**Hand-over after the visit to the university robotics group**

They need one hand-driven contest robot for this season's Robocon, which they will build and maintain themselves. It carries a tablet through the course and hands it to a partner robot. Then it picks a foam block off the floor and throws it.

**Given by the contest**
- At the start it must fit 800 wide x 900 long x 750 mm high. It may unfold later.
- 24 V nominal and 6 bar are the ceilings for stored energy.
- Indoor flat floor, with fences 50 mm high. The robot will run along them, and must know when it touches.
- Tablet: 80 x 190 x 10 mm, 90 g. Block: 150 x 160 x 200 mm, standing on its small face.

**What they want**
- 28 kg at most; the partner needs the rest of the allowance.
- 2 m/s forwards and sideways, without turning first.
- The tablet held at least 50 mm past the base, its middle 500 to 600 mm up, within 10 degrees of upright. The holder must carry 0.3 kg and must not drop the tablet if power or pressure fails.
- Blocks up to 1 kg, thrown at least 1.5 m, aimed 15 degrees to either side with the base standing still. No more than 10 s from grip to throw.
- Two blocks a match without replenishing, and two three-minute matches between charges.
- One stop button, struck from above, that makes every drive harmless.

**Money and shop**
One robot a year. Parts and material should stay near 3,000 euro. They are students with a small metalwork shop. Nobody there can weld aluminium, and machine time is shared with other courses, so machined pieces should be few.

The designer's answer:

**1. Loads to design for**

I size the structure for 25 kg.
- The lift carries 1 kg on a long arm.
- The thrower must bring 1 kg, plus about 0.5 kg of its own moving parts, to 4 m/s: ½ x 1.5 x 4² = 12 J.
- At 43 degrees, 4 m/s gives 4² x sin 86° / 9.81 = 1.6 m on the level. The drop from the raised tray adds to that.

**2. Going sideways: four omni wheels, one in the middle of each side**

- Each wheel is two bought single-row omni wheels of 150 mm on one hub, turned by half a roller so that one row always bears.
- At 1,880 degrees/s the rim runs at 0.075 x 32.8 = 2.46 m/s.
- Wheels set at 45 degrees in the corners would put all four to work in a straight line, 64 N against 45 N at rated torque. They lose because their motors would lie across the corners, where the battery, valves and air block go, and the members would need angled joints.
- Two wheels give 2 x 1.7 / 0.075 = 45 N, or 1.8 m/s² for 25 kg. That reaches 2 m/s in 2 / 1.8 = 1.1 s; the brief sets no time for it.

**3. A frame without welding**

- The base is an octagon, 616 x 720 mm, of 25 x 25 x 1.5 mm 6063-T6 tube under four riveted 2 mm 5052 corner plates.
- The bay is 172 mm: a 150 mm wheel with 11 mm on each side. Ten cross tubes share that length, so one saw stop serves them all.
- Most bolts through tubes get turned crush sleeves.
- Two portals with 110 mm posts carry two runners above the wheels and boards.
- At each corner an acetal roller turns 22 to 42 mm above the floor, inside the fence's 50 mm. A feeler switch on each side stands 5 mm prouder and reports contact.

**4. From floor to tray: a lift that turns over**

- The block is gripped 140 mm up, above its middle, and set on a tray on top of the robot. With a 381 mm arm on an axis 298 mm high, that is a swing from 200 to 15 degrees.
- A cylinder on a crank cannot turn through 185 degrees, so the lift has a gear motor.
- The block is 1 x 9.81 x 0.381 = 3.7 N m, and the jaws add about 2 N m by estimate. The motor is rated at 9 N m.
- Its spring-applied brake holds 0.12 x 139 = 17 N m without current.
- The spindle runs in two 6804 bearings, 37 mm apart.
- Round pads swivel on ball bearings inside the jaws. With fixed pads the block would arrive upside down.
- A 16 mm cylinder closes the jaws with 73 N. At a friction of 0.5 on two faces they hold 73 N against the block's 10 N. They open to 202 mm for a 160 mm block.
- The moving jaw runs on a miniature ball rail. The piston rod floats in its tie and takes no side load.

**5. One turret for loading and aiming**

- The launcher stands on a bought 200 x 150 mm ring bearing and swings 20 degrees each way.
- The tray's middle is 355 mm from the turret's axis, so 20 degrees moves it 355 x sin 20° = 121 mm, under the lift's pads. Loading needs no extra axis.
- A gear motor and toothed belt give 13 N m. The block's whole weight at 0.27 m would make only 2.6 N m.

**6. Raising the launcher**

- A launcher fixed at 43 degrees would save an axis. But its tray's middle would stand about 615 mm up and the pads would have to reach 755 mm, while their arc tops out at 680. So the deck lies flat for loading and hinges up.
- A 25 x 100 mm cylinder pushes on a lever of 155 mm at the bottom and 105 mm at the top: 209 N gives 32 and 22 N m.
- The load is greatest when flat: by estimate 6.5 kg at 0.16 m and the block at 0.44 m, about 15 N m.
- A screw actuator at 10 mm/s would take the whole 10 s allowance for this one move.

**7. The throw**

- Of the 200 mm stroke, 174 mm are for the throw and the rest for stopping. That takes about 0.09 s, so 12 J means about 140 W on average. The motors used elsewhere are rated for 80 W at most.
- A 16 mm cylinder gives 85 N x 0.174 m = 15 J before flow losses, which is too close to 12. A 25 mm cylinder gives 36 J, and a quick-exhaust valve empties its front end.
- Two guide rods keep the pusher square. Their collars run into polyurethane springs that take 26 J. An empty shot brings about 19 J by estimate.
- The tray slides 150 mm to bring the block back to the pusher, a gap of 88 mm.
- The launcher is rolled 9 degrees. Foam needs a friction of tan 9° = 0.16 to stay put, and a PET film stands along the low side.

**8. Holding the tablet without air**

- Two springs close the clamp. A 10 mm cylinder opens it, and helps to close it while there is air. Each spring is 0.38 N/mm, compressed by 24 mm: 18 N together.
- The tablet's foot stands in a printed shoe, which keeps a knock from turning it.
- A 16 x 150 mm cylinder with a guide rod runs it out.

**9. Air and electricity**

- A block uses about 2.2 L of free air: throw 1.1, elevation 0.5, tray 0.3, jaws 0.3.
- Five 1.5 L PET drink bottles hold 7.5 L and give 7.5 x 0.8 = 6 L of free air between 5.8 and 5 bar. Rated tanks of that volume would eat much of 3,000 euro, but the risk of a burst rules the bottles out. Cost also favours cylinders over geared motors for the short strokes.
- A 22.2 V, 5 Ah pack feeds the drives and an 11.1 V pack the logic. At the drivers' limits, 47 A for six minutes is 4.7 Ah.
- The stop button cuts the motors, sets the lift's brake and vents the manifold.

**How the pieces are made, for one robot**
- *Tube:* sawn and drilled in a jig.
- *Gussets, brackets, plates:* laser-cut, some folded. Portal gussets and roller ears are turned over for the other hand.
- *Motor plates, lift housing, rack beam, thrust bar and nine more pieces:* milled 6061, because they hold bores and threads in position.
- *Hubs, spindle, sleeves:* turned.
- *Bulkhead and cradles:* sintered PA12. Each cradle holds bottle seats, tray windows and the 9 degree roll in one piece, with no tooling.
- *Bought:* wheels, motors, cylinders, valves, bearings, ball rail, belt.

**Order of assembly**
1. Rivet the base, then drop in each wheel with its motor and plate and fix it with two screws.
2. Fit air supply, batteries and boards while the base is open.
3. Add posts, portals and runners.
4. Build deck, turret and launcher on the bench, lower them on and pin the hinge and strut.
5. Fit the lift and its jaws.
6. Lay tubes and cables. Those to the launcher cross the hinge in a comb and keep a free loop, so that they do not pull taut at the ends of travel.

**Check against the brief**
- *Start size:* met. 694 wide, about 815 long with the lift's leads, about 645 high.
- *Mass:* budget 22 kg. By estimate the pieces come nearer 24.5 kg with the bottles, still under 28. To be weighed.
- *2 m/s both ways:* met on rating, 2.46 m/s.
- *Tablet:* met. 89 mm past the base, middle at 551 mm, 5.5 degrees off upright, held by springs. The 0.3 kg load is to be tested.
- *1 kg block:* met on torque and grip.
- *1.5 m throw:* to be tested; 1.6 m plus the drop by calculation.
- *Aim:* met, 20 degrees each way.
- *10 s:* to be tested; the moves add up to about 4 s.
- *Two blocks a fill:* not shown yet. They take about 5 of 6 L by calculation, with the tablet's handover. The first filling of the cylinders takes another 0.215 x 5 = 1.1 L, so the bottles must be topped up once the air is on. A gauge has to be chosen whose error, together with the tube losses, stays within the 0.13 bar left over. Tube losses are to be tested.
- *Two matches a charge:* met, 4.7 of 5 Ah at the worst. The logic's 3 A fuse keeps it to 3 x 0.1 = 0.3 of 2.2 Ah.
- *24 V, 6 bar:* met. The relief valve is set to open between 5.8 and 6 bar; one of 6.5 would let the store pass the ceiling by 0.5 bar. The filler watches the gauge and stops at 5.8. Two blocks use 5 / 7.5 = 0.67 bar, so the store must reach 5 + 0.67 = 5.67 bar. The other 0.13 bar is 7.5 x 0.13 = 1 L for the gauge's error and for tube losses, which are to be tested.
- *Fence:* missed. Contact is sensed only when a side lies along it. A corner that touches first, with the robot more than about 1 degree askew, is not sensed, and neither is contact at the front and rear ends. The four guide rollers, now on fixed screws, must yield on springs and each work its own switch, and each end needs a sprung bar on switches across its whole width. The springs' force and travel, the switches' seats and their leads have to be worked out.
- *Few machined pieces, no welding:* nothing is welded. 16 pieces are milled, and most of the turned ones are plain sleeves.
- *Stop button:* struck from above, as asked; its effect is to be tested on blocks. The bottles stay charged. Harmless is still open for the raised deck: without air it sinks slowly and can trap a hand, with about 15 / 0.28 = 54 N at the saddles and more near the hinge. A guard, or a lock on the strut, has to be worked out.
- *3,000 euro:* not costed. Cylinders and riveted tube serve it; rated tanks don't. All parts and material have to be priced before release.

**Trade-offs I accept, but for the first**
- A safe air store is missed: drink bottles are not rated pressure vessels. Air tanks rated for more than 6 bar must replace them; with the other changes they may add 28 - 24.5 = 3.5 kg at most, and their price, their seats and a structure for more than 25 kg have to be worked out.
- The jaws need air, so a stop drops the block. Air locked in to hold it could go on closing them on a hand.
- There is no suspension, and only 12 mm of clearance under the bolts at the lift post's foot: flat floors only.
- Deck and turret have their full ranges only while the lift is parked at 120 degrees with its jaws open.
- A throw kicks the robot back at about 0.1 m/s.
- A wheel comes out upwards, after whatever lies over it.

I have yet to put the tanks, the fence switches and the deck's guard or lock into the model below. All three hold up its release.

design.py (build123d, millimetres) builds the pieces and their assembly, and ends with product, the parts list, where each made piece names the folder of its shop programs. Its other words: bodies: what moves as one, the first standing still; joins: how the copies of a body hold; joints: a tree, each at 0 in the pose drawn; after: joints that move first; stops: copies that meet at the end of a range; loops: pins that close a linkage; couples: gears, screws, belts and cables; rolls: how it runs on the floor; springs: their two ends; cables: drawn only; order: each copy with the way it comes from, and how far; show: about six seconds of the product at work; along: threaded on before the wire is fixed; bends: pressed aside as the other moves; yearly: how many are made in a year; spec: the ratings, loads, sizes and flows of such a product; drives: what moves each axis; tools: tool points with their payload. Part 1 of 6:

FILE: design.py
"""Manual robot for the 2019 Robocon: omni base, block lift with jaws, air thrower on a turret, tablet presenter."""

import math
from collections import defaultdict

from build123d import *


X, Y, Z = Vector(1, 0, 0), Vector(0, 1, 0), Vector(0, 0, 1)
SIDES = (1, -1)
QUARTERS = [(1, -1), (-1, -1), (1, 1), (-1, 1)]
UPWARD = (Align.CENTER, Align.CENTER, Align.MIN)
DOWNWARD = (Align.CENTER, Align.CENTER, Align.MAX)


def sin(degrees):
    return math.sin(math.radians(degrees))


def cos(degrees):
    return math.cos(math.radians(degrees))


def tan(degrees):
    return math.tan(math.radians(degrees))


def at(point, z=Z, x=None):
    """A place at point whose z axis, and x axis if given, point those ways."""
    return Location(Plane(point, x_dir=x, z_dir=z))


def upright(point, x, thick):
    """The place of a standing plate: its x runs along x, its y up, and point lies in the middle of its thickness."""
    return at(Vector(point) - x.cross(Z) * thick / 2, x.cross(Z), x)


# ---------------------------------------------------------------- stock and standards
TUBE, WALL = 25, 1.5  # frame tube
SLIM = 15  # narrow side of the light tubes
SHEET = 2  # gussets and brackets; bent to an inside radius of one thickness
RIVET_D, RIVET_HOLE = 3.2, 3.3
CLEAT_T = 3
RIVET_GRIPS = {"Rivet": SHEET + WALL, "Plate rivet": 2 * SHEET, "Wall rivet": CLEAT_T + WALL, "Cleat rivet": CLEAT_T + SHEET, "Long rivet": 2 * SHEET + WALL,
               "Jaw rivet": CLEAT_T + SHEET + WALL}
CLEARANCE = {3: 3.4, 4: 4.5, 5: 5.5, 6: 6.6, 8: 9}
G18, G18_PITCH = 9.728, 0.907  # pipe thread G1/8
PITCH = {3: 0.5, 4: 0.7, 5: 0.8, 6: 1, 8: 1.25, G18: G18_PITCH}
LEAD_IN = 0.5  # chamfer at the mouth of a seat
CLEAT, CLEAT_HOLE, CLEAT_SPREAD = 25, 16, 6  # angle's legs and length; its rivets from the heel and from the middle

# ---------------------------------------------------------------- base
HALF_W, HALF_L, END_HALF, CORNER = 308, 360, 154, 40  # octagon: half width, half length, half an end rail, angle of the diagonals
SIDE_HALF = HALF_L - (HALF_W - END_HALF) * tan(CORNER)
RAIL_Z = 22  # clearance under the rails
RAIL_MID, RAIL_TOP = RAIL_Z + TUBE / 2, RAIL_Z + TUBE
FLOOR = RAIL_TOP + SHEET  # top of the corner plates
BAY = 172  # between the long members, and the length of every cross member
RUN = (BAY + TUBE) / 2  # centre line of long members, cross members, posts and runners
END_Y, SIDE_X = HALF_L - TUBE / 2, HALF_W - TUBE / 2
LATERAL_X = RUN + (TUBE + BAY) / 2
END_MITRE, SIDE_MITRE = CORNER / 2, 45 - CORNER / 2
DIAGONAL_FROM = Vector(END_HALF - TUBE / 2 * tan(END_MITRE), END_Y)
DIAGONAL_TO = Vector(SIDE_X, SIDE_HALF - TUBE / 2 * tan(SIDE_MITRE))
MEMBER_RIVETS = (61, 77)  # from the middle of a cross member
TAB_END = 52  # the corner plates' tabs end this far from the centre lines
POST = 110
HEADER_Z = RAIL_TOP + POST + TUBE / 2
RUNNER_Z = HEADER_Z + TUBE
RUNNER_TOP = RUNNER_Z + TUBE / 2
GUIDE_ROLLER_D, GUIDE_ROLLER_H, GUIDE_ROLLER_BORE, GUIDE_ROLLER_AT = 28, 19.5, 6.2, (328, 226)
GUIDE_ROLLER_BOSS, ROLLER_AXLE, EAR_R = (12, 3), 25, 10  # it runs in a fork, between an ear of the corner plate and one under the rails
STRAP, STRAP_SPREAD = (50, 22), 6  # under each end of a motor member, so that the wheel's load cannot twist it
DRIVER_HOLE = 6.5  # lets a straight key through to the drives' screws
FEELER_X, FEELER_HOLES = 327, [(5.15, 11.1), (-5.15, -11.1)]  # V3 microswitch, holes 22.2 x 10.3; its roller stands 5 proud of the guide rollers
FEELER_W, FEELER_DEEP, FEELER_TO, FEELER_ROLLER = 48, 26, 336, (8, 26)  # its bracket, and its roller

# ---------------------------------------------------------------- wheels
WHEEL_D, WHEEL_INSET = 150, 53
# Each is two bought single omni wheels on one hub, the second turned by half a roller
ROLLERS, ROLLER_D, ROLLER_L = 14, 16, 25.4
PIN_D, ROLLER_PLAY = 3, 0.2
PIN_R = (WHEEL_D - ROLLER_D) / 2
DISC_R, DISC_T, RECESS_R, RECESS = 54, 14, 47, 3
DIVIDER_R, DIVIDER_T = 73, 11
ROW = 20  # from one row of rollers to the other
HUB_D, HUB_FLANGE_D, HUB_FLANGE_T, HUB_L, HUB_PCD, HUB_SCREWS = 20, 60, 12, 36, 48, 6
HUB_WINDOW_D, HUB_WINDOW_PCD = 10, 31
MOTOR_FACE = 28  # from the wheel's middle to the gearbox
MOTOR_PLATE_W, MOTOR_PLATE_T, MOTOR_BOLT = 64, 5, 20
SLEEVE_D = 8  # crush sleeves, where a bolt passes through a tube
HUB_WASHER_D, HUB_WASHER_T = 20, 2
# gear motors: diameter, gearbox, can, encoder, pilot, bolt circle, screw, shaft, shaft's length
WHEEL_MOTOR = (45, 48, 80, 16, 25, 35, 4, 10, 45)
LIFT_MOTOR = (45, 60, 80, 16, 25, 35, 4, 10, 30)
LIFT_BRAKE = (44, 25)  # on the lift motor's tail, applied by its spring
TURRET_MOTOR = (36, 39.5, 57, 14, 22, 28, 3, 8, 20)
COLLAR_D, COLLAR_L = 12, MOTOR_FACE - HUB_L / 2
KEY_W, KEY_L, KEY_Z, KEY_SUNK, KEYWAY_TO = 3, 16, 23, 1.8, 6.4  # DIN 6885 A 3 x 3 x 16

# ---------------------------------------------------------------- air cylinders to ISO 6432, by bore
# barrel, cap's diameter and length, nose thread, its pitch and length, rod, shoulder to rod thread, rod's pitch and thread length,
# shoulder to rear pivot less the stroke, eye's width, hole and radius, port
CYLINDERS = {10: (11.3, 15, 11, 12, 1.25, 12, 4, 16, 0.7, 12, 48, 8, 4, 6, 5),
             16: (17.3, 20, 12, 16, 1.5, 17, 6, 22, 1, 16, 60, 12, 6, 8, 5),
             25: (26.5, 30, 17, 22, 1.5, 22, 10, 28, 1.25, 22, 76, 16, 8, 12, G18)}
NOSE_NUTS = {10: (17, 5), 16: (22, 5), 25: (27, 8)}  # across flats, height
JAW_STROKE, SLIDE_STROKE, THROW_STROKE, ELEVATION_STROKE, CLAMP_STROKE = 200, 150, 200, 100, 15
GUIDE_ROD_D, GUIDE_ROD_THREAD, THROW_ROD_L, PRESENTER_ROD_L = 6, 16, 314, 200
COUPLER_D = 14  # the collars on the M6 rods
REED, BAND_W, BAND_T = (5, 5, 22), 5, 0.4  # reed switch on a barrel: height, width, length; and its band

# ---------------------------------------------------------------- lift and jaws
LIFT_X, LIFT_Z = -237, 298.5
LIFT_RANGE, LIFT_CLEAR = 210, 120
LIFT_POST_Y, LIFT_POST_D, LIFT_POST_TOP = 181, 50, 264
LIFT_MEMBER_END = HALF_L - (-LIFT_X - END_HALF) * tan(CORNER) - TUBE / cos(CORNER)
BRACE_H, BRACE_FOOT, BRACE_BOLT = 120, 24, 10
HOUSING, HOUSING_T, HOUSING_LEG, HOUSING_LIP, HOUSING_SCREW = 50, 46.6, 70, 2.5, 19.5
HOUSING_FRONT = LIFT_POST_Y - HOUSING_T / 2
HOUSING_REAR = LIFT_POST_Y + HOUSING_T / 2
LIFT_BEARING = (20, 32, 7)  # 6804
SPINDLE_FROM, SPINDLE_COLLAR, SPINDLE_PIN_Y = 116, 23, 187
SPINE_FROM, SPINE_TO, SPINE_WALL = -185, 156, 2.5
BUMPER_D, BUMPER_L = 14, 10  # the end stops of lift and turret: a sleeve on a shoulder screw
STOP_ARM, STOP_ARM_T, STOP_ARM_Y, STOP_DROP = 38, 10, 150, 68  # its bumper meets the lift post this far below the axis
SPINE_TOP = LIFT_Z + TUBE / 2
FRAME_TOP, CHEEK_TO = 381, 123
CHEEK_X = LIFT_X - TUBE / 2
CHEEK_WINDOWS = [(-150, -90), (-45, 15), (25, 85)]
GUIDE_YS, GUIDE_SCREW_ZS = (-172.5, -67.5), (330, 339)
SLIDE_W, SLIDE_WALL, SLIDE_Z, SLIDE_TO, SLIDE_PLAY, SLIDE_WAY = 16, 1, 362, 150, 0.4, 23
# The slide tube rides on a miniature ball guide, size 9 (MGN9C): its rail lies under the tube, and a carriage on each slide guide
TRACK_W, TRACK_H, TRACK_L, TRACK_FROM, TRACK_PITCH, TRACK_HOLES, TRACK_SEAT = 9, 6.5, 335, -187, 20, 17, 3.5
CARRIAGE, CARRIAGE_TOP, CARRIAGE_HOLES, GUIDE_SEAT = (20, 28.9, 8), 10, (15, 10), 5.5
TRACK_Z = SLIDE_Z - SLIDE_W / 2
NUT_STRIP_W, NUT_STRIP_T = 10, 4  # inside the tube
PACKING, PACKING_T, SLIDE_BOLT_Z = (21, 34), (TUBE - 2 * WALL - SLIDE_W) / 2, 11.5  # two bolts squeeze the arm on to the tube through these
COUPLER_SHANK, COUPLER_HEAD, COUPLER_FLOAT, COUPLER_END_FLOAT, COUPLER_TAP = 9, 35, 0.8, 0.3, 14  # the jaw's piston rod floats in the tie's eye
ROD_TIE_T, ROD_TIE_H, ROD_TIE_Z, ROD_TIE_SPREAD = 8, 8, 314, 6
COUPLER_L = ROD_TIE_T + COUPLER_END_FLOAT
LINK_X, LINK_T, LINK_RIVET_ZS, LINK_WIDEST, LINK_TIP = -241.5, 3, (339, 292), 271, 222
PRINT_PLAY = 0.6  # of a printed piece on a drawn tube
JAW_Z, JAW_END, NEAR_Y, FAR_Y = 325.5, 79, -202.5, -147.5
ARM_BOTTOM = 282
JAW_CYLINDER_X, JAW_CYLINDER_Z, JAW_CYLINDER_Y = -272, 324, -158
PAD_FROM, PAD_W, PAD_H, PAD_T, PAD_RIBS, PAD_GROOVE = 94, 99, 77, 4, 7, 3
PAD_PLATE_T = 5
# Inside each jaw a round pad swivels on a ball bearing, so that the block hangs upright from the floor to the tray
SWIVEL_D, SWIVEL_T, SWIVEL_HUB_D, SWIVEL_LIP, SWIVEL_WAY, FACING_T = 70, 3, 22, 1, 11, 2
SWIVEL_BEARING, SWIVEL_WASHER = (4, 13, 5), 0.8  # 624
SWIVEL_H = SWIVEL_BEARING[2] + SWIVEL_LIP
PAD_PROUD = PAD_PLATE_T + SWIVEL_WASHER + SWIVEL_H + FACING_T  # from a beam to its pad's face
PAD_ARM = Vector(PAD_FROM + PAD_W / 2 - LIFT_X, JAW_Z - LIFT_Z)  # from the lift's axis to the pads' axis
KNUCKLE_X, KNUCKLE_W, KNUCKLE_H, KNUCKLE_L, KNUCKLE_R = -111, 44, 39, 38, 13
REST_AT, REST_CAP, REST_HEAD_FROM = (164, TUBE - RUN), 8, 244  # the post stands behind the cross member, where the tray swings clear of it
REST_PEG_D, REST_PEG_L, REST_PEG_TAP = 12, 96, 10  # reaches back to it from the far jaw
REST_TOP = JAW_Z - REST_PEG_D / 2 - REST_CAP
SENSOR_POST_AT, SENSOR_POST_TOP, SENSOR_POST_MITRE, SENSOR_POST_HOLE, SENSOR_Z = (-225, -262.5), 186, 45, 168, 95

# ---------------------------------------------------------------- deck and turret
SADDLE, SADDLE_WALL, SADDLE_L, SADDLE_Y = 45, 2, 40, -30
DECK_Z, DECK_T = RUNNER_Z + SADDLE / 2, 5
DECK_TOP = DECK_Z + DECK_T
HINGE_Y, BLOCK_T, BLOCK_R, BLOCK_L, BLOCK_SCREWS = 250, 12, 12, 42, (3, 21)
HINGE_X = RUN + TUBE / 2 + 1.6  # inner face of the hinge blocks
STRUT_X, LUG_Y, LUG_GAP, ROD_EYE, ROD_EYE_W, ROD_EYE_FROM = -55, 5, 16, 43, 14, 34
STRUT_L = CYLINDERS[25][10] + ELEVATION_STROKE + ROD_EYE_FROM + ROD_EYE
ANCHOR_Y = LUG_Y + math.sqrt(STRUT_L**2 - (RUNNER_Z - RAIL_MID) ** 2)
TURRET_Y, TURRET_RANGE, ELEVATION_RANGE = 80, 20, 43
SLEW = (150, 200, 10, 162, 188)  # ring turntable bearing: bore, outside, a ring's height, inner and outer bolt circle
SLEW_STEP = 3  # its inner ring stands so much higher than the outer
DISC_Z, TURRET_T, TURRET_R = DECK_TOP + SLEW[2] + SLEW_STEP, 4, 146
DISC_TOP = DISC_Z + TURRET_T
SPOKES, SPOKE_W, WINDOW_FROM, WINDOW_TO = 6, 20, 30, 137
RIM_H, RIM_BORE_R, RIM_FLANGE_R, RIM_LUG_W, RIM_LUG_R, RIM_SCREW_R = 11, 142, 152.5, 29, 116, 141  # the toothed rim hangs round the disc, by a lug under each spoke
BELT_Z = DISC_Z - 5
TURRET_STOP_R = (RIM_LUG_W + BUMPER_D) / 2 / sin(180 / SPOKES - TURRET_RANGE)  # a lug meets the bumper at each end of the range
BELT_PITCH, BELT_W, BELT_TEETH, BELT_LINE, BELT_BACK = 5, 9, 200, 0.57, 1.2  # HTD 1000-5M
DISC_TEETH, PINION_TEETH, GROOVE_D, GROOVE_SUNK = 190, 20, 3.3, 0.55
DISC_PITCH_R, PINION_PITCH_R = (teeth * BELT_PITCH / (2 * math.pi) for teeth in (DISC_TEETH, PINION_TEETH))
PINION_X = 200
for _ in range(20):  # the centre distance at which the belt is taut
    BELT_LEAN = math.asin((DISC_PITCH_R - PINION_PITCH_R) / PINION_X)
    PINION_X = (BELT_TEETH * BELT_PITCH - DISC_PITCH_R * (math.pi + 2 * BELT_LEAN) - PINION_PITCH_R * (math.pi - 2 * BELT_LEAN)) / (2 * math.cos(BELT_LEAN))
IDLER_TRAVEL = 10  # in its slot, which takes up 1.6 of belt

# ---------------------------------------------------------------- launcher, in its own rolled frame
ROLL = 9
LAUNCHER = Pos(-8, 0, 268) * Rot(0, -ROLL, 0)
FRAME_T, FRAME_HALF = 15, 96  # bulkhead and cradles
BULKHEAD_Y, FRONT_CRADLE_Y, REAR_CRADLE_Y = -37, 56, 182  # their front faces
FOOT_X, FOOT_T, FOOT_L, FOOT_ACCESS = 54, 6, 16, 8
TRAY_X, TRAY_FROM, TRAY_TO, TRAY_BACK = 65, -385, 85, -201
TRAY_GAP = 2 * TRAY_X - SLIM
RACK_POST_FROM, THROW_Z = 18, 128
BEAM_T, BEAM_H, BEAM_LEFT, BEAM_RIGHT = 10, 24, -82, 97
BEAM_Y = BULKHEAD_Y - SLIM  # rear face of the beam, shoulder of the throw cylinder
PUSHER_W, PUSHER_H, PUSHER_T, PUSHER_PAD, PUSHER_Y, PUSHER_ROD_X = 70, 32, 12, 5, -90, 25
PUSHER_STUD_X, PUSHER_STUD_OUT, PUSHER_STUD_TAP = 12, 5, 9  # two studs under the pusher, locked by nuts
BAR_Y, BAR_T, BAR_Z = 262, 10, 108  # thrust bar
THROW_EYE_Y = BEAM_Y + CYLINDERS[25][10] + THROW_STROKE
CLEVIS_W, CLEVIS_H, CLEVIS_FORK, CLEVIS_ADJUST = 30, 22, 16, 2  # its screw takes up the cylinder's length tolerance, this far each way
CLEVIS_BACK = BAR_Y - 2 * 3.2 - CLEVIS_ADJUST
# Collars on the guide rods run into two buffers. These take 26 J before the piston reaches its cap: the pusher brings 5 to 8 J
# with a block and 13 J without, and the air adds up to 6 J on the way
BUFFER_D, BUFFER_L, BUFFER_GIVE, STOP_COLLAR_L = 16, 75, 26, 8
STOP_COLLAR_Y = BEAM_Y + BUFFER_L - BUFFER_GIVE + THROW_STROKE
STRIP_T = 5
SIDE_PLATE_FROM, SIDE_PLATE_LOW, SIDE_PLATE_HIGH, FIN_FROM = -125, -12, 17, 140
UPRIGHT_X, UPRIGHT_Y, UPRIGHT_FROM, UPRIGHT_TO, UPRIGHT_BOLT_Z = SLIM / 2 - FRAME_HALF, BAR_Y + BAR_T + TUBE / 2, 18, 121, 113  # it carries the thrust bar's left end
FLAP_T, FLAP_LOW, FLAP_HIGH, FLAP_FROM, FLAP_TO = 1, 3, 33, -363, 30  # a film along the tray's low side
GUARD_T, GUARD_BEND_X, GUARD_BEND, GUARD_BEND_R, GUARD_BEND_FROM, GUARD_BEND_TO = 2, -26, 50, 10, -24, 8
THROW_VALVE_Z, VALVE_SLEEVE_D = 109, 5.5
PRESENTER_X, PRESENTER_Z, PRESENTER_ROD_Z = 118, 122, 96
MAST_Y, MAST_T, MAST_TOP = 290, 6, 209
CLAMP_Z, CLAMP_PIN_X, CLAMP_PIN_Z, CLAMP_PIN_L, CLAMP_DRAWN = 150, 15, 158, 55, 3
CLAMP_PAD, CLAMP_PAD_T, CLAMP_JAW_T = (34, 28), 3, 4
SPRING_WIRE, SPRING_D, SPRING_COILS, SPRING_FREE = 0.7, 7.5, 20, 56
TABLET_W, TABLET_H, TABLET_T, TABLET_R, TABLET_HOLE, TABLET_LEAN, TABLET_Z = 80, 190, 10, 26, 11, 3.5, 172
SHOE_WALL, SHOE_LEDGE, SHOE_H, SHOE_SCREW_X = 4, 9, 40, 15  # the tablet stands in it, between two cheeks
TABLET_Y = MAST_Y + MAST_T + CLAMP_PAD_T
CLAMP_JAW_Y = TABLET_Y + TABLET_T + CLAMP_PAD_T
SPRING_L = MAST_Y - 1 - (CLAMP_JAW_Y - CLAMP_PIN_L)  # from the pin's head to the flange of its bush

# ---------------------------------------------------------------- air store
BOTTLE_D, BOTTLE_L, BOTTLE_BASE, BOTTLE_SHOULDER = 90, 320, 30, 205
WAIST_Z, WAIST_W, WAIST_DEEP = 115, 20, 2.5
# Neck PCO 1881: the lip; the thread, and the bead and the ring under it, each with its diameter and its depths below the lip
NECK_LIP, NECK_PITCH, NECK_THREAD, NECK_BEAD, NECK_RING = 24.94, 2.7, (27.4, 1.7, 8.5), (28, 9, 11.2), (33, 15.2, 17)
CAP_D, CAP_L, CAP_DEEP, CAP_RELIEF = 34, 24, 13, 4.1
CAP_CORE, CAP_MOUTH_D, CAP_MOUTH = 25.3, 28.6, 2.2  # the thread's core clears the lip, and the mouth the bead
GASKET_D, GASKET_T, GASKET_SQUEEZE = 28.2, 3, 0.6
BOTTLE_SEAT_R, BOTTLE_RING_R = BOTTLE_D / 2 + 0.25, BOTTLE_D / 2 + 1.5  # a closed ring leaves room for the tape, and for the bottle to swell
BOTTLE_PITCH = 5  # the upper pair lies neck down
LOWER_BOTTLES = [(-47.5, -8, 64), (47.5, -8, 64)]
UPPER_BOTTLES = [(-66, 0, 176), (54, 20, 187)]
BASE_BOTTLE, HOLDER_YS, HOLDER_T = (-160, 70, 146), (-105, 36), 14
LIP_T, LIP_L, LIP_HALF, TIE_W, TIE_T = 3, 12, 25, 4.8, 1.3  # the ledge under a bottle that its tie goes round
# 5/2 valves: body's length, height and thickness, pilot, coil
LARGE_VALVE, SMALL_VALVE, SLIM_VALVE = (60, 35, 22, 40, 32), (60, 27, 18, 22, 32), (50, 34, 14, 12, 22)
VALVE_HOLES, VALVE_OUTLET, VALVE_EXHAUST, VALVE_Z = [(-8, -9), (8, -9)], 9.5, 16, 100
DUMP_VALVE, DUMP_AT, DUMP_HOLES, DUMP_PORT = (44, 27, 18, 12, 26), (240, -174), [(-17.5, 9), (17.5, 9)], 8  # 3/2, lying on the plate
FRONT_BANK, REAR_BANK = (203, -275), (228, 195)  # the bracket's face and the spools' y
REGULATOR_AT, REGULATOR = (236, -225, 110), 38
# The air block lies in the open rear corner, its fill plug and shut-off valve pointing outward
AIR_BLOCK, AIR_BLOCK_AT, AIR_BLOCK_BORE_Z, AIR_BLOCK_PORTS, AIR_BLOCK_OUTLET, PORT_DEEP = (25, 90, 30), (140, 262), 19, (-24, 4, 26), 30, 7.5
SUPPLY_AT, PORT_PITCH, MANIFOLD_T = (192, -164), 14, 14

# ---------------------------------------------------------------- electrics
DRIVE_PACK, DRIVE_PACK_AT = (44, 145, 48), (-206, -167.5)
LOGIC_PACK, LOGIC_PACK_AT = (105, 34, 24), (-150, 270)
STRAP_W, STRAP_T, DRIVE_STRAPS, LOGIC_STRAPS = 16, 1.5, (-42, 28), (-25, 15)
PACK_PAD = (100, 34, 2)
BOARD_T, BOARD_INSET, STANDOFF, PILLAR, STUD, SHELF_T = 1.6, 5, 12, 50, 8, 3
POWER_BOARD, POWER_BOARD_AT = (70, 100), (-146, -240)
DRIVER_BOARD, DRIVER_BOARDS_AT = (72, 92), [(-75, -226), (0, -226), (75, -226)]
CONTROL_BOARD, CONTROL_BOARD_AT = (150, 90), (15, -125)
PACK_VOLTS = {"drive": 22.2, "logic": 11.1}
# the sockets on each board, from its middle
VALVE_ORDER = ["throw", "tray", "presenter", "clamp", "jaws", "elevation"]
REED_ORDER = ["pusher home", "tray out", "deck down", "jaws open"]
POWER_SOCKETS = {"pack": (-22, 34), "stop": (-21, -43), "driver 1": (-3, 34), "driver 2": (11, 34), "driver 3": (22, 34)}
DRIVER_SOCKETS = {"supply": (-29, 0), "ribbon": (29, 0), "motor A": (0, 40), "motor B": (0, -40), "encoder A": (29, 27), "encoder B": (29, -27)}
CONTROL_SOCKETS = {"pack": (-56, 38), "main": (-42, 38), "stop": (-30, 38), "driver 1": (-45, -33), "driver 2": (-17, -33), "driver 3": (42, -33),
                   "block": (-69, -22), "feeler left": (-69, -8), "feeler right": (69, 18), **{name: (12 + 9 * k, 38) for k, name in enumerate(VALVE_ORDER)},
                   "brake": (-18, 38), "dump": (-9, 38), **{name: (69, 8 - 10 * k) for k, name in enumerate(REED_ORDER)}}
PILLARS_AT = [(sx * 118, y) for sx in SIDES for y in (-302, -125)]
SHELF_Z = FLOOR + PILLAR
# The switch panel stands out from the right runner: inside the rails, clear of the launcher, and struck from above
PANEL_Y, PANEL_W, PANEL_TO, PANEL_DEEP, STOP_X, MAIN_SWITCH_X = 305, 46, 190, 20, 168, 126
CLIP_L, CLIP_WALL = 8, 2
# the comb at the deck's hinge, and the x and diameter of what it grips
COMB_Y, COMB_W = 276, 14
COMB_WAYS = {"throw coil": (-66, 3), "throw air": (-56, 6), "tray front": (-38, 4), "tray rear": (-30, 4), "tray reed": (-21, 3), "throw reed": (-13, 3), "rack": (28, 6),
             "presenter rear": (42, 4), "presenter front": (50, 4), "clamp rear": (58, 4), "clamp front": (66, 4)}


# ================================================================ where things sit, and the patterns of their fasteners
# A fastener's place has its origin under the head and z pointing out of the work.
def quartered(points):
    return [(sx * x, sy * y) for sx, sy in QUARTERS for x, y in points]


def on_floor(points, lift=0):
    return [at((x, y, FLOOR + lift)) for x, y in points]


def under_rails(points):
    return [at((x, y, RAIL_Z - SHEET), -Z) for x, y in points]


def on_portals(points):
    return [at((sx * x, sy * (HALF_L + SHEET), z), Y * sy) for sx, sy in QUARTERS for x, z in points]


def corners(size, place):
    """A board's screws: one in each corner, and two more halfway along a long board."""
    return [place * Pos(sx * (size[0] / 2 - BOARD_INSET), sy * (size[1] / 2 - BOARD_INSET)) for sx, sy in QUARTERS + [(0, 1), (0, -1)] * (size[0] > 120)]


def circle_of(place, d, count, start=0):
    return [place * Rot(0, 0, start + 360 * k / count) * Pos(d / 2, 0) for k in range(count)]


def from_head(pattern, depth):
    """Crush sleeves that go in on the side of the bolts' heads, and seat at depth below them."""
    return [place * Pos(0, 0, -depth) for place in pattern]


def from_nut(pattern, depth):
    return [place * Rot(180, 0, 0) for place in from_head(pattern, depth)]


def facing(points, y, way):
    """Places on the launcher's face at y, by their x and z there."""
    return [LAUNCHER * at((x, y, z), way) for x, z in points]


END_RAILS = [at((0, s * END_Y, RAIL_MID), Z, X * -s) for s in SIDES]
SIDE_RAILS = [at((s * SIDE_X, 0, RAIL_MID), Z, Y * s) for s in SIDES]
DIAGONAL_MID, DIAGONAL_WAY = (DIAGONAL_FROM + DIAGONAL_TO) / 2, (DIAGONAL_TO - DIAGONAL_FROM).normalized()
DIAGONALS = [at((sx * DIAGONAL_MID.X, sy * DIAGONAL_MID.Y, RAIL_MID), Z * (-sx * sy), Vector(sx * DIAGONAL_WAY.X, sy * DIAGONAL_WAY.Y)) for sx, sy in QUARTERS]
LONG_MEMBERS = [at((s * RUN, 0, RAIL_MID), Z, Y) for s in (-1, 1)]
CROSS_MEMBERS = [at((x, s * RUN, RAIL_MID), Z, -X if x < 0 else X) for s in SIDES for x in (0, LATERAL_X, -LATERAL_X) if s > 0 or x <= 0]
WHEELS = {name: at(Vector(0, 0, WHEEL_D / 2) + way * (half - WHEEL_INSET), way, Z.cross(way))
          for name, way, half in (("front", -Y, HALF_L), ("right", X, HALF_W), ("rear", Y, HALF_L), ("left", -X, HALF_W))}
MOTOR_FACES = [wheel * Pos(0, 0, -MOTOR_FACE) for wheel in WHEELS.values()]
MOTOR_MEMBERS = [face * Pos(0, RAIL_MID - WHEEL_D / 2, -TUBE / 2) * Rot(-90, 0, 0) for face in MOTOR_FACES]
MOTOR_END_Y, MOTOR_SIDE_X = (half - WHEEL_INSET - MOTOR_FACE - TUBE / 2 for half in (HALF_L, HALF_W))
MOTOR_BOLTS = [face * at((s * MOTOR_BOLT, RAIL_MID - WHEEL_D / 2, -TUBE), -Z) for face in MOTOR_FACES for s in SIDES]  # from inside, where a key reaches them
MOTOR_SLEEVES = from_head(MOTOR_BOLTS, TUBE - WALL)
LIFT_MEMBER = at((LIFT_X, (RUN + TUBE / 2 + LIFT_MEMBER_END) / 2, RAIL_MID), Z, Y)
CORNER_PLATE = at((0, 0, RAIL_TOP))
BASE_RIVETS = on_floor(quartered(
    [(122, END_Y), (140, END_Y), (SIDE_X, 105), (SIDE_X, 195), (RUN, RUN), (RUN, LIFT_POST_Y), (RUN, 320)]
    + [(p.X, p.Y) for p in (DIAGONAL_MID + DIAGONAL_WAY * s for s in (-70, 18, 70))]
    + [p for r in MEMBER_RIVETS for p in ((r, RUN), (LATERAL_X - r, RUN), (LATERAL_X + r, RUN), (r, MOTOR_END_Y), (MOTOR_SIDE_X, r))]
) + [(LIFT_X, 122), (LIFT_X, 240)])
GUIDE_ROLLERS = under_rails(quartered([GUIDE_ROLLER_AT]))
ROLLER_EARS = [at((0, 0, RAIL_Z - SHEET * (sx == sy)), Z * (sx * sy), X * sx) for sx, sy in QUARTERS]
EAR_RIVETS = under_rails(quartered([(SIDE_X, 195), (SIDE_X, 213), tuple(DIAGONAL_MID + DIAGONAL_WAY * 70)[:2]]))
STRAP_FROM = MEMBER_RIVETS[0] - STRAP_SPREAD
STRAPS = [at((member * Pos(s * STRAP_FROM, 0)).position - Z * (TUBE / 2 + SHEET), Z, Plane(member).x_dir * s) for member in MOTOR_MEMBERS for s in SIDES]
STRAP_RIVETS = [strap * at((x - STRAP_FROM, y, 0), -Z) for strap in STRAPS for x, y in [(r, 0) for r in MEMBER_RIVETS] + [(RUN, s * STRAP_SPREAD) for s in SIDES]]
FEELER_BRACKETS = [at((0, 0, FLOOR), -Z, X * s) for s in SIDES]
FEELER_RIVETS = on_floor([(sx * SIDE_X, y) for sx in SIDES for y in (-12, 12)])
FEELERS = [at((s * FEELER_X, 0, RAIL_TOP - 10.3), Z, X * s) for s in SIDES]
FEELER_SCREWS = [switch * at(hole, -Z) for switch in FEELERS for hole in FEELER_HOLES]

PORTAL_POSTS = [at((sx * RUN, sy * END_Y, RAIL_TOP + POST / 2), Y * sy, Z) for sx, sy in QUARTERS]
HEADERS = [at((0, s * END_Y, HEADER_Z), Z, X * -s) for s in SIDES]
RUNNERS = [at((s * RUN, 0, RUNNER_Z), Z, Y) for s in (-1, 1)]
PORTAL_GUSSETS = [upright((0, sy * (HALF_L + SHEET / 2), 0), X * sx, SHEET) for sx, sy in QUARTERS]
SIDE_GUSSETS = [upright((sx * (RUN + (TUBE + SHEET) / 2), sy * HALF_L, 0), Y * -sy, SHEET) for sx, sy in QUARTERS]
FOOT_RIVETS = on_portals([(x, z) for x in (RUN - 6.5, RUN + 6.5) for z in (56, 67)] + [(x, z) for x in (78, 104) for z in (RAIL_MID - 6, RAIL_MID + 6)])
HEAD_RIVETS = on_portals([(x, z) for x in (RUN - 6.5, RUN + 6.5) for z in (138, 150)] + [(104, HEADER_Z + 6), (70, HEADER_Z + 5)] + [(x, HEADER_Z - 6) for x in (70, 81, 92)])
SIDE_RIVETS = [at((sx * (RUN + TUBE / 2 + SHEET), sy * (HALF_L - y), z), X * sx) for sx, sy in QUARTERS for y, z in ((TUBE / 2, 110), (TUBE / 2, 126), (14, RUNNER_Z), (56, RUNNER_Z))]
SWITCH_PANEL = at((0, PANEL_Y, RUNNER_TOP + SHEET), -Z, X)
PANEL_RIVETS = [at((RUN + sx * 6, PANEL_Y + sy * 12, RUNNER_TOP + SHEET)) for sx, sy in QUARTERS]
STOP_PLACE, MAIN_SWITCH = (at((x, PANEL_Y, RUNNER_TOP + SHEET)) for x in (STOP_X, MAIN_SWITCH_X))
SADDLES = [at((s * RUN, SADDLE_Y, RUNNER_Z), Z, Y) for s in (-1, 1)]
SADDLE_BOLTS = [at((s * (RUN + SADDLE / 2), SADDLE_Y, RUNNER_Z), X * s) for s in (-1, 1)]

SENSOR_POST = at((*SENSOR_POST_AT, (FLOOR + SENSOR_POST_TOP) / 2), X, Z)
REST_POST = at((*REST_AT, (RAIL_Z + REST_TOP) / 2), X, Z)
CLEAT_PLACE = at((SENSOR_POST_AT[0] + SLIM / 2, SENSOR_POST_AT[1], FLOOR), Z, -Y)
CLEAT_FOOT_RIVETS = [CLEAT_PLACE * at((s * CLEAT_SPREAD, CLEAT_HOLE, CLEAT_T)) for s in SIDES]
CLEAT_POST_RIVETS = [CLEAT_PLACE * at((s * CLEAT_SPREAD, CLEAT_T, CLEAT_HOLE), Y) for s in SIDES]
REST_MEMBER = at((LATERAL_X, -RUN, RAIL_MID), Z, X)
REST_FOOT_BOLTS = [at((REST_AT[0] + s * CLEAT_SPREAD, REST_AT[1] + TUBE / 2, RAIL_MID + s * CLEAT_SPREAD), Y) for s in SIDES]
REST_FOOT_SLEEVES = from_head(REST_FOOT_BOLTS, TUBE - WALL)
REST_MEMBER_SLEEVES = from_nut(REST_FOOT_BOLTS, TUBE + WALL)
REST_HEAD = upright((REST_AT[0], REST_AT[1] - (TUBE + SHEET) / 2, REST_HEAD_FROM), X, SHEET)
REST_BOLTS = [REST_HEAD * Pos(s * CLEAT_SPREAD, 8, SHEET) for s in SIDES]
REST_SLEEVES = from_nut(REST_BOLTS, SHEET + WALL)
SENSOR_PLATE = upright((SENSOR_POST_AT[0], SENSOR_POST_AT[1] + (TUBE + SHEET) / 2, SENSOR_Z), X, SHEET)
SENSOR_RIVETS = [SENSOR_PLATE * at((0, z, 0), -Z) for z in (-4, 8)]
SENSOR = SENSOR_PLATE * Pos(-34, 0, SHEET)
SENSOR_SCREWS = [SENSOR * Pos(s * 12.7, -3, 11) for s in SIDES]

LIFT_POST = at((LIFT_X, LIFT_POST_Y, (FLOOR + LIFT_POST_TOP) / 2), X, Z)
BRACES = [at((0, LIFT_POST_Y + s * LIFT_POST_D / 2, FLOOR), Z, X * -s) for s in (-1, 1)]
BRACE_FOOT_RIVETS = on_floor([(-RUN, LIFT_POST_Y + s * (LIFT_POST_D / 2 + CLEAT_HOLE)) for s in SIDES], SHEET)
BRACE_BOLTS = on_floor([(LIFT_X, LIFT_POST_Y + s * (LIFT_POST_D / 2 + BRACE_BOLT)) for s in SIDES], SHEET + 1)  # on washers, close to the heels
BRACE_SLEEVES = from_nut(BRACE_BOLTS, 1 + 2 * SHEET + WALL)
BRACE_RIVETS = [at((LIFT_X, LIFT_POST_Y + s * (LIFT_POST_D / 2 + SHEET), FLOOR + z), Y * s) for s in SIDES for z in (25, 65, 105)]
LIFT_HOUSING = at((LIFT_X, HOUSING_FRONT, LIFT_Z), Y, -X)
HOUSING_BOLTS = [at((CHEEK_X, LIFT_POST_Y + s * 13, LIFT_POST_TOP - 18), -X) for s in SIDES]
LIFT_FACE = at((LIFT_X, HOUSING_REAR + MOTOR_PLATE_T, LIFT_Z), -Y, X)
LIFT_PLATE_SCREWS = [LIFT_FACE * at((sx * HOUSING_SCREW, sy * HOUSING_SCREW, 0), -Z) for sx, sy in QUARTERS]
SPINDLE = at((LIFT_X, 0, LIFT_Z), Y, X)
SPINDLE_BOLTS = [at((CHEEK_X, 130, LIFT_Z), -X), at((LIFT_X - STOP_ARM / 2, STOP_ARM_Y, LIFT_Z), -X)]
STOP_ARM_PLACE = at((LIFT_X, STOP_ARM_Y + STOP_ARM_T / 2, LIFT_Z), -Y, X)
STOP_REACH = Vector(-(TUBE + BUMPER_D) / 2, -STOP_DROP).rotate(Axis.Z, -LIFT_RANGE)
LIFT_STOP = STOP_ARM_PLACE * at(STOP_REACH, -Z)
SPINE = at((LIFT_X, (SPINE_FROM + SPINE_TO) / 2, LIFT_Z), Z, Y)
CHEEK = at((CHEEK_X - SHEET, 0, 0), X, Y)
CHEEK_RIVETS = [at((CHEEK_X - SHEET, y, LIFT_Z), -X) for y in (-160, -85, 0, 90)]
GUIDES = [at((LIFT_X, y, SPINE_TOP)) for y in GUIDE_YS]
CARRIAGES = [at((LIFT_X, y, TRACK_Z - CARRIAGE_TOP)) for y in GUIDE_YS]
CARRIAGE_SPOTS = [(sx * CARRIAGE_HOLES[0] / 2, sy * CARRIAGE_HOLES[1] / 2) for sx, sy in QUARTERS]
CARRIAGE_SCREWS = [[guide * at((x, y, GUIDE_SEAT), -Z) for x, y in CARRIAGE_SPOTS] for guide in GUIDES]
TRACK = at((LIFT_X, TRACK_FROM + TRACK_L / 2, TRACK_Z), -Z, Y)
TRACK_SEATS = [TRACK * Pos((k - (TRACK_HOLES - 1) / 2) * TRACK_PITCH, 0, TRACK_H - TRACK_SEAT) for k in range(TRACK_HOLES)]
TRACK_SCREWS = TRACK_SEATS[::2]
NUT_STRIP = TRACK * Pos(0, 0, -SLIDE_WALL - NUT_STRIP_T)
SPINE_GRIP = TUBE - WALL + SPINE_WALL  # a sleeve stands a little proud of the thicker wall
GUIDE_FOOT_SCREWS = [at((LIFT_X, y, SPINE_TOP - SPINE_GRIP), -Z) for y in GUIDE_YS]
GUIDE_SCREWS = [[at((CHEEK_X - SHEET * layers, y, z), -X) for z in GUIDE_SCREW_ZS] for y, layers in zip(GUIDE_YS, (2, 1))]
WING_RIVETS = [at((CHEEK_X - 2 * SHEET, 108, z), -X) for z in (322, 346)]
JAW_CYLINDER = at((JAW_CYLINDER_X, JAW_CYLINDER_Y, JAW_CYLINDER_Z), -Y, -X)
NOSE_BRACKET = at((CHEEK_X - SHEET, JAW_CYLINDER_Y, JAW_CYLINDER_Z), -X, Z)
WING = at((CHEEK_X - SHEET, JAW_CYLINDER_Y + CYLINDERS[16][10] + JAW_STROKE - CYLINDERS[16][13], JAW_CYLINDER_Z), -X, -Z)
FAR_BEAM = at(((CHEEK_X + JAW_END) / 2, FAR_Y, JAW_Z), Z, X)
FAR_GUSSET = at((LIFT_X, FAR_Y, SPINE_TOP))
FAR_RIVETS = [at((x, FAR_Y, SPINE_TOP), -Z) for x in (-205, -178, -150)]
FAR_BOLTS = [at((LIFT_X, FAR_Y, JAW_Z + TUBE / 2)), at((LIFT_X, -105, SPINE_TOP + SHEET))]
FAR_SLEEVES = from_head(FAR_BOLTS[:1], TUBE - WALL)
SPINE_SLEEVES = [at((LIFT_X, place.position.Y, SPINE_TOP - SPINE_WALL), -Z) for place in GUIDE_FOOT_SCREWS + FAR_BOLTS]
NEAR_BEAM = at(((LIFT_X + TUBE / 2 + JAW_END) / 2, NEAR_Y, JAW_Z), Z, X)
NEAR_ARM = at((LIFT_X, NEAR_Y, (ARM_BOTTOM + FRAME_TOP) / 2), X, Z)
NEAR_GUSSETS = [upright((LIFT_X, NEAR_Y + s * (TUBE + SHEET) / 2, JAW_Z), X, SHEET) for s in SIDES]
NEAR_RIVETS = [at((x, NEAR_Y + s * (TUBE / 2 + SHEET), z), Y * s) for s in SIDES for x, z in ((-210, JAW_Z), (-180, JAW_Z + 2), (-150, JAW_Z + 4))]
ARM_RIVETS = [at((LINK_X, NEAR_Y + TUBE / 2 + SHEET, z), Y) for z in LINK_RIVET_ZS]
SLIDE_FROM = NEAR_Y - TUBE / 2 - SHEET
SLIDE = at((LIFT_X, (SLIDE_FROM + SLIDE_TO) / 2, SLIDE_Z), Z, Y)
LINK = at((LINK_X, SLIDE_FROM, 0), -Y, X)
LINK_RIVETS = [LINK * Pos(0, z, LINK_T) for z in LINK_RIVET_ZS]
ROD_TIE = at((LIFT_X, SLIDE_FROM - LINK_T, ROD_TIE_Z), -Y, X)
ROD_TIE_SCREWS = [at((LIFT_X + s * ROD_TIE_SPREAD, NEAR_Y + TUBE / 2 + SHEET, ROD_TIE_Z), Y) for s in SIDES]
ROD_TIE_SLEEVES = from_head(ROD_TIE_SCREWS, SHEET + TUBE - WALL)
ROD_COUPLER = at((JAW_CYLINDER_X, SLIDE_FROM - LINK_T, JAW_CYLINDER_Z), -Y)
SLIDE_BOLTS = [at((CHEEK_X, NEAR_Y, SLIDE_Z + s * SLIDE_BOLT_Z), -X) for s in SIDES]
PACKINGS = [at((LIFT_X + s * SLIDE_W / 2, NEAR_Y, SLIDE_Z), X * s, Y) for s in SIDES]
PAD_PLATES = [upright((PAD_FROM, y + s * (TUBE + PAD_PLATE_T) / 2, JAW_Z), X, PAD_PLATE_T) for y, s in ((NEAR_Y, 1), (FAR_Y, -1))]
PAD_RIVETS = [[at((x, y + s * (TUBE / 2 + PAD_PLATE_T), JAW_Z), Y * s) for x in (36, 53, 70)] for y, s in ((NEAR_Y, 1), (FAR_Y, -1))]
SWIVELS = [plate * at((PAD_W / 2, 0, z), Z * s, X) * Pos(0, 0, SWIVEL_WASHER) for plate, z, s in zip(PAD_PLATES, (0, PAD_PLATE_T), (-1, 1))]
SWIVEL_SCREWS = [swivel * Pos(0, 0, SWIVEL_BEARING[2]) for swivel in SWIVELS]
REST_PEG = at((REST_AT[0], FAR_Y - TUBE / 2, JAW_Z), Y)
REST_PEG_SCREW = REST_PEG * at((0, 0, -PAD_PLATE_T), -Z)
KNUCKLE = at((KNUCKLE_X, NEAR_Y, JAW_Z), X, Y)
KNUCKLE_SCREW = at((KNUCKLE_X, NEAR_Y, JAW_Z - KNUCKLE_H / 2 + 3), -Z)

DECK = at((0, TURRET_Y, DECK_Z))
HINGE_BLOCKS = [at((x, HINGE_Y, RUNNER_Z), -X, -Y) for x in (HINGE_X + BLOCK_T, -HINGE_X)]
LUG_BLOCKS = [at((x, LUG_Y, RUNNER_Z), X, Y) for x in (STRUT_X + LUG_GAP / 2, STRUT_X - LUG_GAP / 2 - BLOCK_T)]
BLOCK_SCREW_PLACES = [block * at((s, DECK_TOP - RUNNER_Z, BLOCK_T / 2), Y) for block in HINGE_BLOCKS + LUG_BLOCKS for s in BLOCK_SCREWS]
HINGE_PINS = [at((s * (RUN - TUBE / 2 + 40), HINGE_Y, RUNNER_Z), X * s) for s in (-1, 1)]
ANCHOR, LUG = Vector(STRUT_X, ANCHOR_Y, RAIL_MID), Vector(STRUT_X, LUG_Y, RUNNER_Z)
STRUT = at(ANCHOR, LUG - ANCHOR, X) * Pos(0, 0, CYLINDERS[25][10] + ELEVATION_STROKE)
ANCHOR_PIN = at((-RUN - TUBE / 2 + 65, ANCHOR_Y, RAIL_MID), X)
SLEW_PLACE = DECK * Pos(0, 0, DECK_T)
SLEW_SCREWS = circle_of(DECK * at((0, 0, 0), -Z, X), SLEW[4], 4)
DISC = at((0, TURRET_Y, DISC_Z))
RIM_SCREWS = circle_of(DISC * Pos(0, 0, TURRET_T), 2 * RIM_SCREW_R, SPOKES)
DISC_SCREWS = [place for k, place in enumerate(circle_of(DISC * Pos(0, 0, TURRET_T), SLEW[3], SPOKES)) if k % (SPOKES // 2)]  # the front cradle covers the other two spokes
TURRET_FACE = DECK * Pos(PINION_X, 0)
TURRET_STOP = DECK * Pos(0, TURRET_STOP_R, DECK_T + 1)
IDLER_OUT = Vector(math.sin(BELT_LEAN), math.cos(BELT_LEAN))  # across the belt's rear run, at its middle
IDLER = at(Vector(PINION_X / 2, TURRET_Y, DECK_TOP + 1 + ROLLER_AXLE) + IDLER_OUT * ((DISC_PITCH_R + PINION_PITCH_R + GUIDE_ROLLER_D) / 2 + BELT_BACK), Z, IDLER_OUT)
FRAME_FEET = [[at((s * FOOT_X, y, DISC_TOP + FOOT_T)) for s in SIDES] for y in (TURRET_Y - FOOT_X * tan(60), TURRET_Y, TURRET_Y + FOOT_X * tan(60))]

BULKHEAD, FRONT_CRADLE, REAR_CRADLE = (LAUNCHER * at((0, y + FRAME_T, 0), -Y, X) for y in (BULKHEAD_Y, FRONT_CRADLE_Y, REAR_CRADLE_Y))
SIDE_PLATES = [LAUNCHER * at((s * (FRAME_HALF + SHEET), 0, 0), X * -s, Y * -s) for s in SIDES]
SIDE_SCREWS = [LAUNCHER * at((s * (FRAME_HALF + SHEET), y + FRAME_T / 2, z), X * s) for s in SIDES
               for y, z in ((BULKHEAD_Y, -4), (BULKHEAD_Y, 9), (FRONT_CRADLE_Y, -4), (FRONT_CRADLE_Y, 9), (REAR_CRADLE_Y, -4), (REAR_CRADLE_Y, 18))]
UPRIGHT = LAUNCHER * at((UPRIGHT_X, UPRIGHT_Y, (UPRIGHT_FROM + UPRIGHT_TO) / 2), X, Z)
UPRIGHT_RIVETS = [LAUNCHER * at((-FRAME_HALF - SHEET, UPRIGHT_Y + s * CLEAT_SPREAD, UPRIGHT_FROM + z), -X) for s in SIDES for z in (8, 34)]
UPRIGHT_SCREW = facing([(UPRIGHT_X, UPRIGHT_BOLT_Z)], UPRIGHT_Y + TUBE / 2, Y)
UPRIGHT_SLEEVE = from_head(UPRIGHT_SCREW, TUBE - WALL)
FLAP = LAUNCHER * at((-FRAME_HALF - SHEET, 0, 0), -X, -Y)
FLAP_SCREWS = [FLAP * Pos(-y, 10, FLAP_T) for y in (10, -60, -115)]
TRAY_TUBES = [LAUNCHER * at((s * TRAY_X, (TRAY_FROM + TRAY_TO) / 2, 0), Z, Y) for s in SIDES]
TRAY_COVER = LAUNCHER * at((0, 0, TUBE / 2 + SHEET), -Z, -X)
TRAY_TOP_RIVETS = [LAUNCHER * at((s * TRAY_X, y, TUBE / 2 + SHEET)) for s in SIDES for y in (-365, -295, -225)]
TRAY_FACE_RIVETS = facing([(s * 38, z) for s in SIDES for z in (3, -7)] + [(-7, -7), (14, -7)], TRAY_FROM - 2 * SHEET, -Y)
TRAY_CROSS = LAUNCHER * at((0, TRAY_FROM - SHEET + TUBE / 2, -SHEET), Z, X)

TAB_X, TAB_W, TAB_BOTTOM = 3.5, 47, -37
TAB_ANGLE = LAUNCHER * at((TAB_X, TRAY_FROM - SHEET, -SHEET - TUBE / 2), -Z, -X)
TAB_RIVETS = facing([(-7, -23), (14, -23)], TRAY_FROM - 2 * SHEET, -Y)
TAB_FOOT_RIVETS = [TAB_ANGLE * at((s * 17, CLEAT_HOLE - 3, SHEET)) for s in SIDES]
TRAY_CYLINDER = LAUNCHER * at((0, BULKHEAD_Y + FRAME_T, 0), -Y, Z)
RACK_POSTS = [LAUNCHER * at((s * TRAY_X, BULKHEAD_Y - SLIM / 2, (RACK_POST_FROM + THROW_Z + BEAM_H / 2) / 2), X, Z) for s in SIDES]
RACK_FOOT_BOLTS = facing([(s * TRAY_X, z) for s in SIDES for z in (26, 42)], BEAM_Y, -Y)
RACK_HEAD_SCREWS = facing([(s * TRAY_X, THROW_Z + z) for s in SIDES for z in (-6, 6)], BULKHEAD_Y, Y)
RACK_SLEEVES = from_head(RACK_FOOT_BOLTS + RACK_HEAD_SCREWS, SLIM - WALL)
RACK_BEAM = LAUNCHER * at((0, BEAM_Y, THROW_Z), -Y, X)
RACK_GUARD = RACK_BEAM * Pos(-TRAY_X, 0, BEAM_T)
GUARD_SCREWS = [RACK_GUARD * Pos(-11, z, GUARD_T) for z in (-6, 6)]
STRIP = RACK_BEAM * Pos(88, 0, -STRIP_T)
STRIP_SCREWS = [STRIP * at((0, z, 0), -Z) for z in (-5, 5)]
THROW_CYLINDER = LAUNCHER * at((0, BEAM_Y, THROW_Z), -Y, X)
PUSHER = LAUNCHER * at((0, PUSHER_Y, THROW_Z), -Y, X)
PUSHER_RODS = [(s * PUSHER_ROD_X, -4) for s in SIDES]
PUSHER_STUDS = [PUSHER * at((s * PUSHER_STUD_X, -PUSHER_H / 2 - PUSHER_STUD_OUT, PUSHER_T / 2), -Y) for s in SIDES]
BUFFERS = facing([(x, THROW_Z + z) for x, z in PUSHER_RODS], BEAM_Y, Y)
THRUST_BAR = LAUNCHER * at((0, BAR_Y + BAR_T, 0), -Y, X)
BAR_BOLTS = facing([(83, BAR_Z + z) for z in (-6, 6)], BAR_Y + BAR_T, Y)
CLEVIS = LAUNCHER * at((0, THROW_EYE_Y, THROW_Z))
CLEVIS_SCREW = facing([(0, THROW_Z)], BAR_Y + BAR_T, Y)
PRESENTER_CYLINDER = LAUNCHER * at((PRESENTER_X, BAR_Y, PRESENTER_Z), Y, Z)
MAST = LAUNCHER * at((PRESENTER_X, MAST_Y + MAST_T, 0), -Y, X)
CLAMP_CYLINDER = LAUNCHER * at((PRESENTER_X, MAST_Y, CLAMP_Z), Y, -X)
CLAMP_JAW = LAUNCHER * at((PRESENTER_X, CLAMP_JAW_Y + CLAMP_JAW_T, 0), -Y, X)
CLAMP_PINS = facing([(PRESENTER_X + s * CLAMP_PIN_X, CLAMP_PIN_Z) for s in SIDES], CLAMP_JAW_Y - CLAMP_PIN_L, -Y)
TABLET = LAUNCHER * at((PRESENTER_X - 1, TABLET_Y + TABLET_T, TABLET_Z), -Y, X) * Rot(0, 0, -TABLET_LEAN)
SHOE_SCREWS = [TABLET * Pos(s * SHOE_SCREW_X, -SHOE_LEDGE / 2, TABLET_T + CLAMP_PAD_T + MAST_T) for s in SIDES]


def reed(place, bore, stroke, out, turn):
    """A reed switch's place on a barrel, over the piston when that is in or out; x points away from the barrel."""
    cap, rear, eye_r = CYLINDERS[bore][2], CYLINDERS[bore][10], CYLINDERS[bore][13]
    return place * Pos(0, 0, (eye_r - rear) / 2 - (0 if out else stroke)) * Rot(0, 0, turn)


# what the controller waits for before it moves the next axis: body, cylinder, bore, place
REEDS = {"deck down": ("strut", "Elevation cylinder-1", 25, reed(STRUT, 25, ELEVATION_STROKE, False, 0)),
         "jaws open": ("lift", "Jaw cylinder-1", 16, reed(JAW_CYLINDER, 16, JAW_STROKE, True, 0)),
         "pusher home": ("turret", "Throw cylinder-1", 25, reed(THROW_CYLINDER, 25, THROW_STROKE, False, 90)),
         "tray out": ("turret", "Slide cylinder-1", 16, reed(TRAY_CYLINDER, 16, SLIDE_STROKE, True, 0))}

# a bottle's z runs from its base to its neck, and its x points to the ledge that it is tied to
RACK_BOTTLES = ([LAUNCHER * at(p, Y, -Z) for p in LOWER_BOTTLES] + [LAUNCHER * Pos(p) * Rot(-BOTTLE_PITCH, 0, 0) * at((0, 0, 0), Y, -Z) for p in UPPER_BOTTLES])
LOW_BOTTLE = at(BASE_BOTTLE, -Y, Vector(cos(45), 0, sin(45)))
HOLDERS = [at((-RUN - TUBE / 2, y, RUNNER_Z), -Y, X) for y in HOLDER_YS]
HOLDER_BOLTS = [holder * at((-8, 0, HOLDER_T / 2), -X) for holder in HOLDERS]
HOLDER_SLEEVES = from_nut(HOLDER_BOLTS, 8 + WALL)
VALVE_BRACKETS = [at((x + SHEET, y, FLOOR), Z, -Y) for x, y in (FRONT_BANK, REAR_BANK)]
VALVE_BRACKET_RIVETS = [bracket * Pos(s * 9, -CLEAT_HOLE, SHEET) for bracket in VALVE_BRACKETS for s in SIDES]
VALVES = {name: (kind, at((x - back, y, VALVE_Z), X, Z)) for name, kind, (x, y), back in (
    ("elevation", LARGE_VALVE, FRONT_BANK, LARGE_VALVE[2]), ("jaws", SMALL_VALVE, FRONT_BANK, LARGE_VALVE[2] + SMALL_VALVE[2]),
    *((name, SMALL_VALVE, REAR_BANK, (k + 1) * SMALL_VALVE[2]) for k, name in enumerate(("clamp", "presenter", "tray"))))}
VALVES["throw"] = (SLIM_VALVE, LAUNCHER * at((-FRAME_HALF, UPRIGHT_Y, THROW_VALVE_Z), -X, -Y))  # its coil points forward, away from the lift's motor
VALVE_SCREWS = {name: [VALVES[name][1] * at(hole, -Z) for hole in VALVE_HOLES] for name in ("jaws", "tray")}
VALVE_SCREWS["throw"] = [VALVES["throw"][1] * Pos(*hole, SLIM_VALVE[2]) for hole in VALVE_HOLES]
VALVE_SLEEVES = from_head(VALVE_SCREWS["throw"], SLIM_VALVE[2] + SLIM - WALL)
DUMP = at((*DUMP_AT, FLOOR + DUMP_VALVE[2]), -Z, Y)
DUMP_SCREWS = [DUMP * at(hole, -Z) for hole in DUMP_HOLES]
REGULATOR_BRACKET = at((REGULATOR_AT[0], REGULATOR_AT[1] - SHEET, FLOOR), Z, -X)
REGULATOR_RIVETS = [REGULATOR_BRACKET * Pos(s * 12, -CLEAT_HOLE, SHEET) for s in SIDES]
REGULATOR_PLACE = at(REGULATOR_AT, -Y, X)
AIR_BLOCK_PLACE = at((*AIR_BLOCK_AT, FLOOR))
AIR_BLOCK_SCREWS = [AIR_BLOCK_PLACE * at((0, y, -SHEET), -Z) for y in (-35, 15)]
SUPPLY_MANIFOLD = at((*SUPPLY_AT, FLOOR), Z, Y)
BOTTLE_MANIFOLD = LAUNCHER * at((0, BAR_Y + BAR_T, BAR_Z - 5), Y, X)
SUPPLY_SCREWS, BOTTLE_MANIFOLD_SCREWS = ([place * Pos(s * (ports + 1) * PORT_PITCH / 2, 11, 4) for s in SIDES] for place, ports in ((SUPPLY_MANIFOLD, 5), (BOTTLE_MANIFOLD, 3)))

DRIVE_PACK_PLACE, LOGIC_PACK_PLACE = (at((*p, FLOOR + PACK_PAD[2])) for p in (DRIVE_PACK_AT, LOGIC_PACK_AT))
PACK_PADS = [at((*DRIVE_PACK_AT, FLOOR), Z, Y), at((*LOGIC_PACK_AT, FLOOR))]
DRIVE_STRAP_PLACES = [DRIVE_PACK_PLACE * Pos(0, y) for y in DRIVE_STRAPS]
LOGIC_STRAP_PLACES = [LOGIC_PACK_PLACE * Pos(x, 0) * Rot(0, 0, 90) for x in LOGIC_STRAPS]
SHELF = at((0, 0, SHELF_Z))
POWER_PLACE = at((*POWER_BOARD_AT, FLOOR + STANDOFF))
DRIVER_PLACES = [at((*p, SHELF_Z + SHELF_T + STANDOFF)) for p in DRIVER_BOARDS_AT]
CONTROL_PLACE = at((*CONTROL_BOARD_AT, SHELF_Z + SHELF_T + STANDOFF))
POWER_STANDOFFS = corners(POWER_BOARD, POWER_PLACE * Pos(0, 0, -STANDOFF))
COMB = at((0, COMB_Y, RUNNER_TOP - TUBE - CLIP_L))
COMB_SCREWS = [COMB * at((s * RUN, 0, 0), -Z) for s in SIDES]
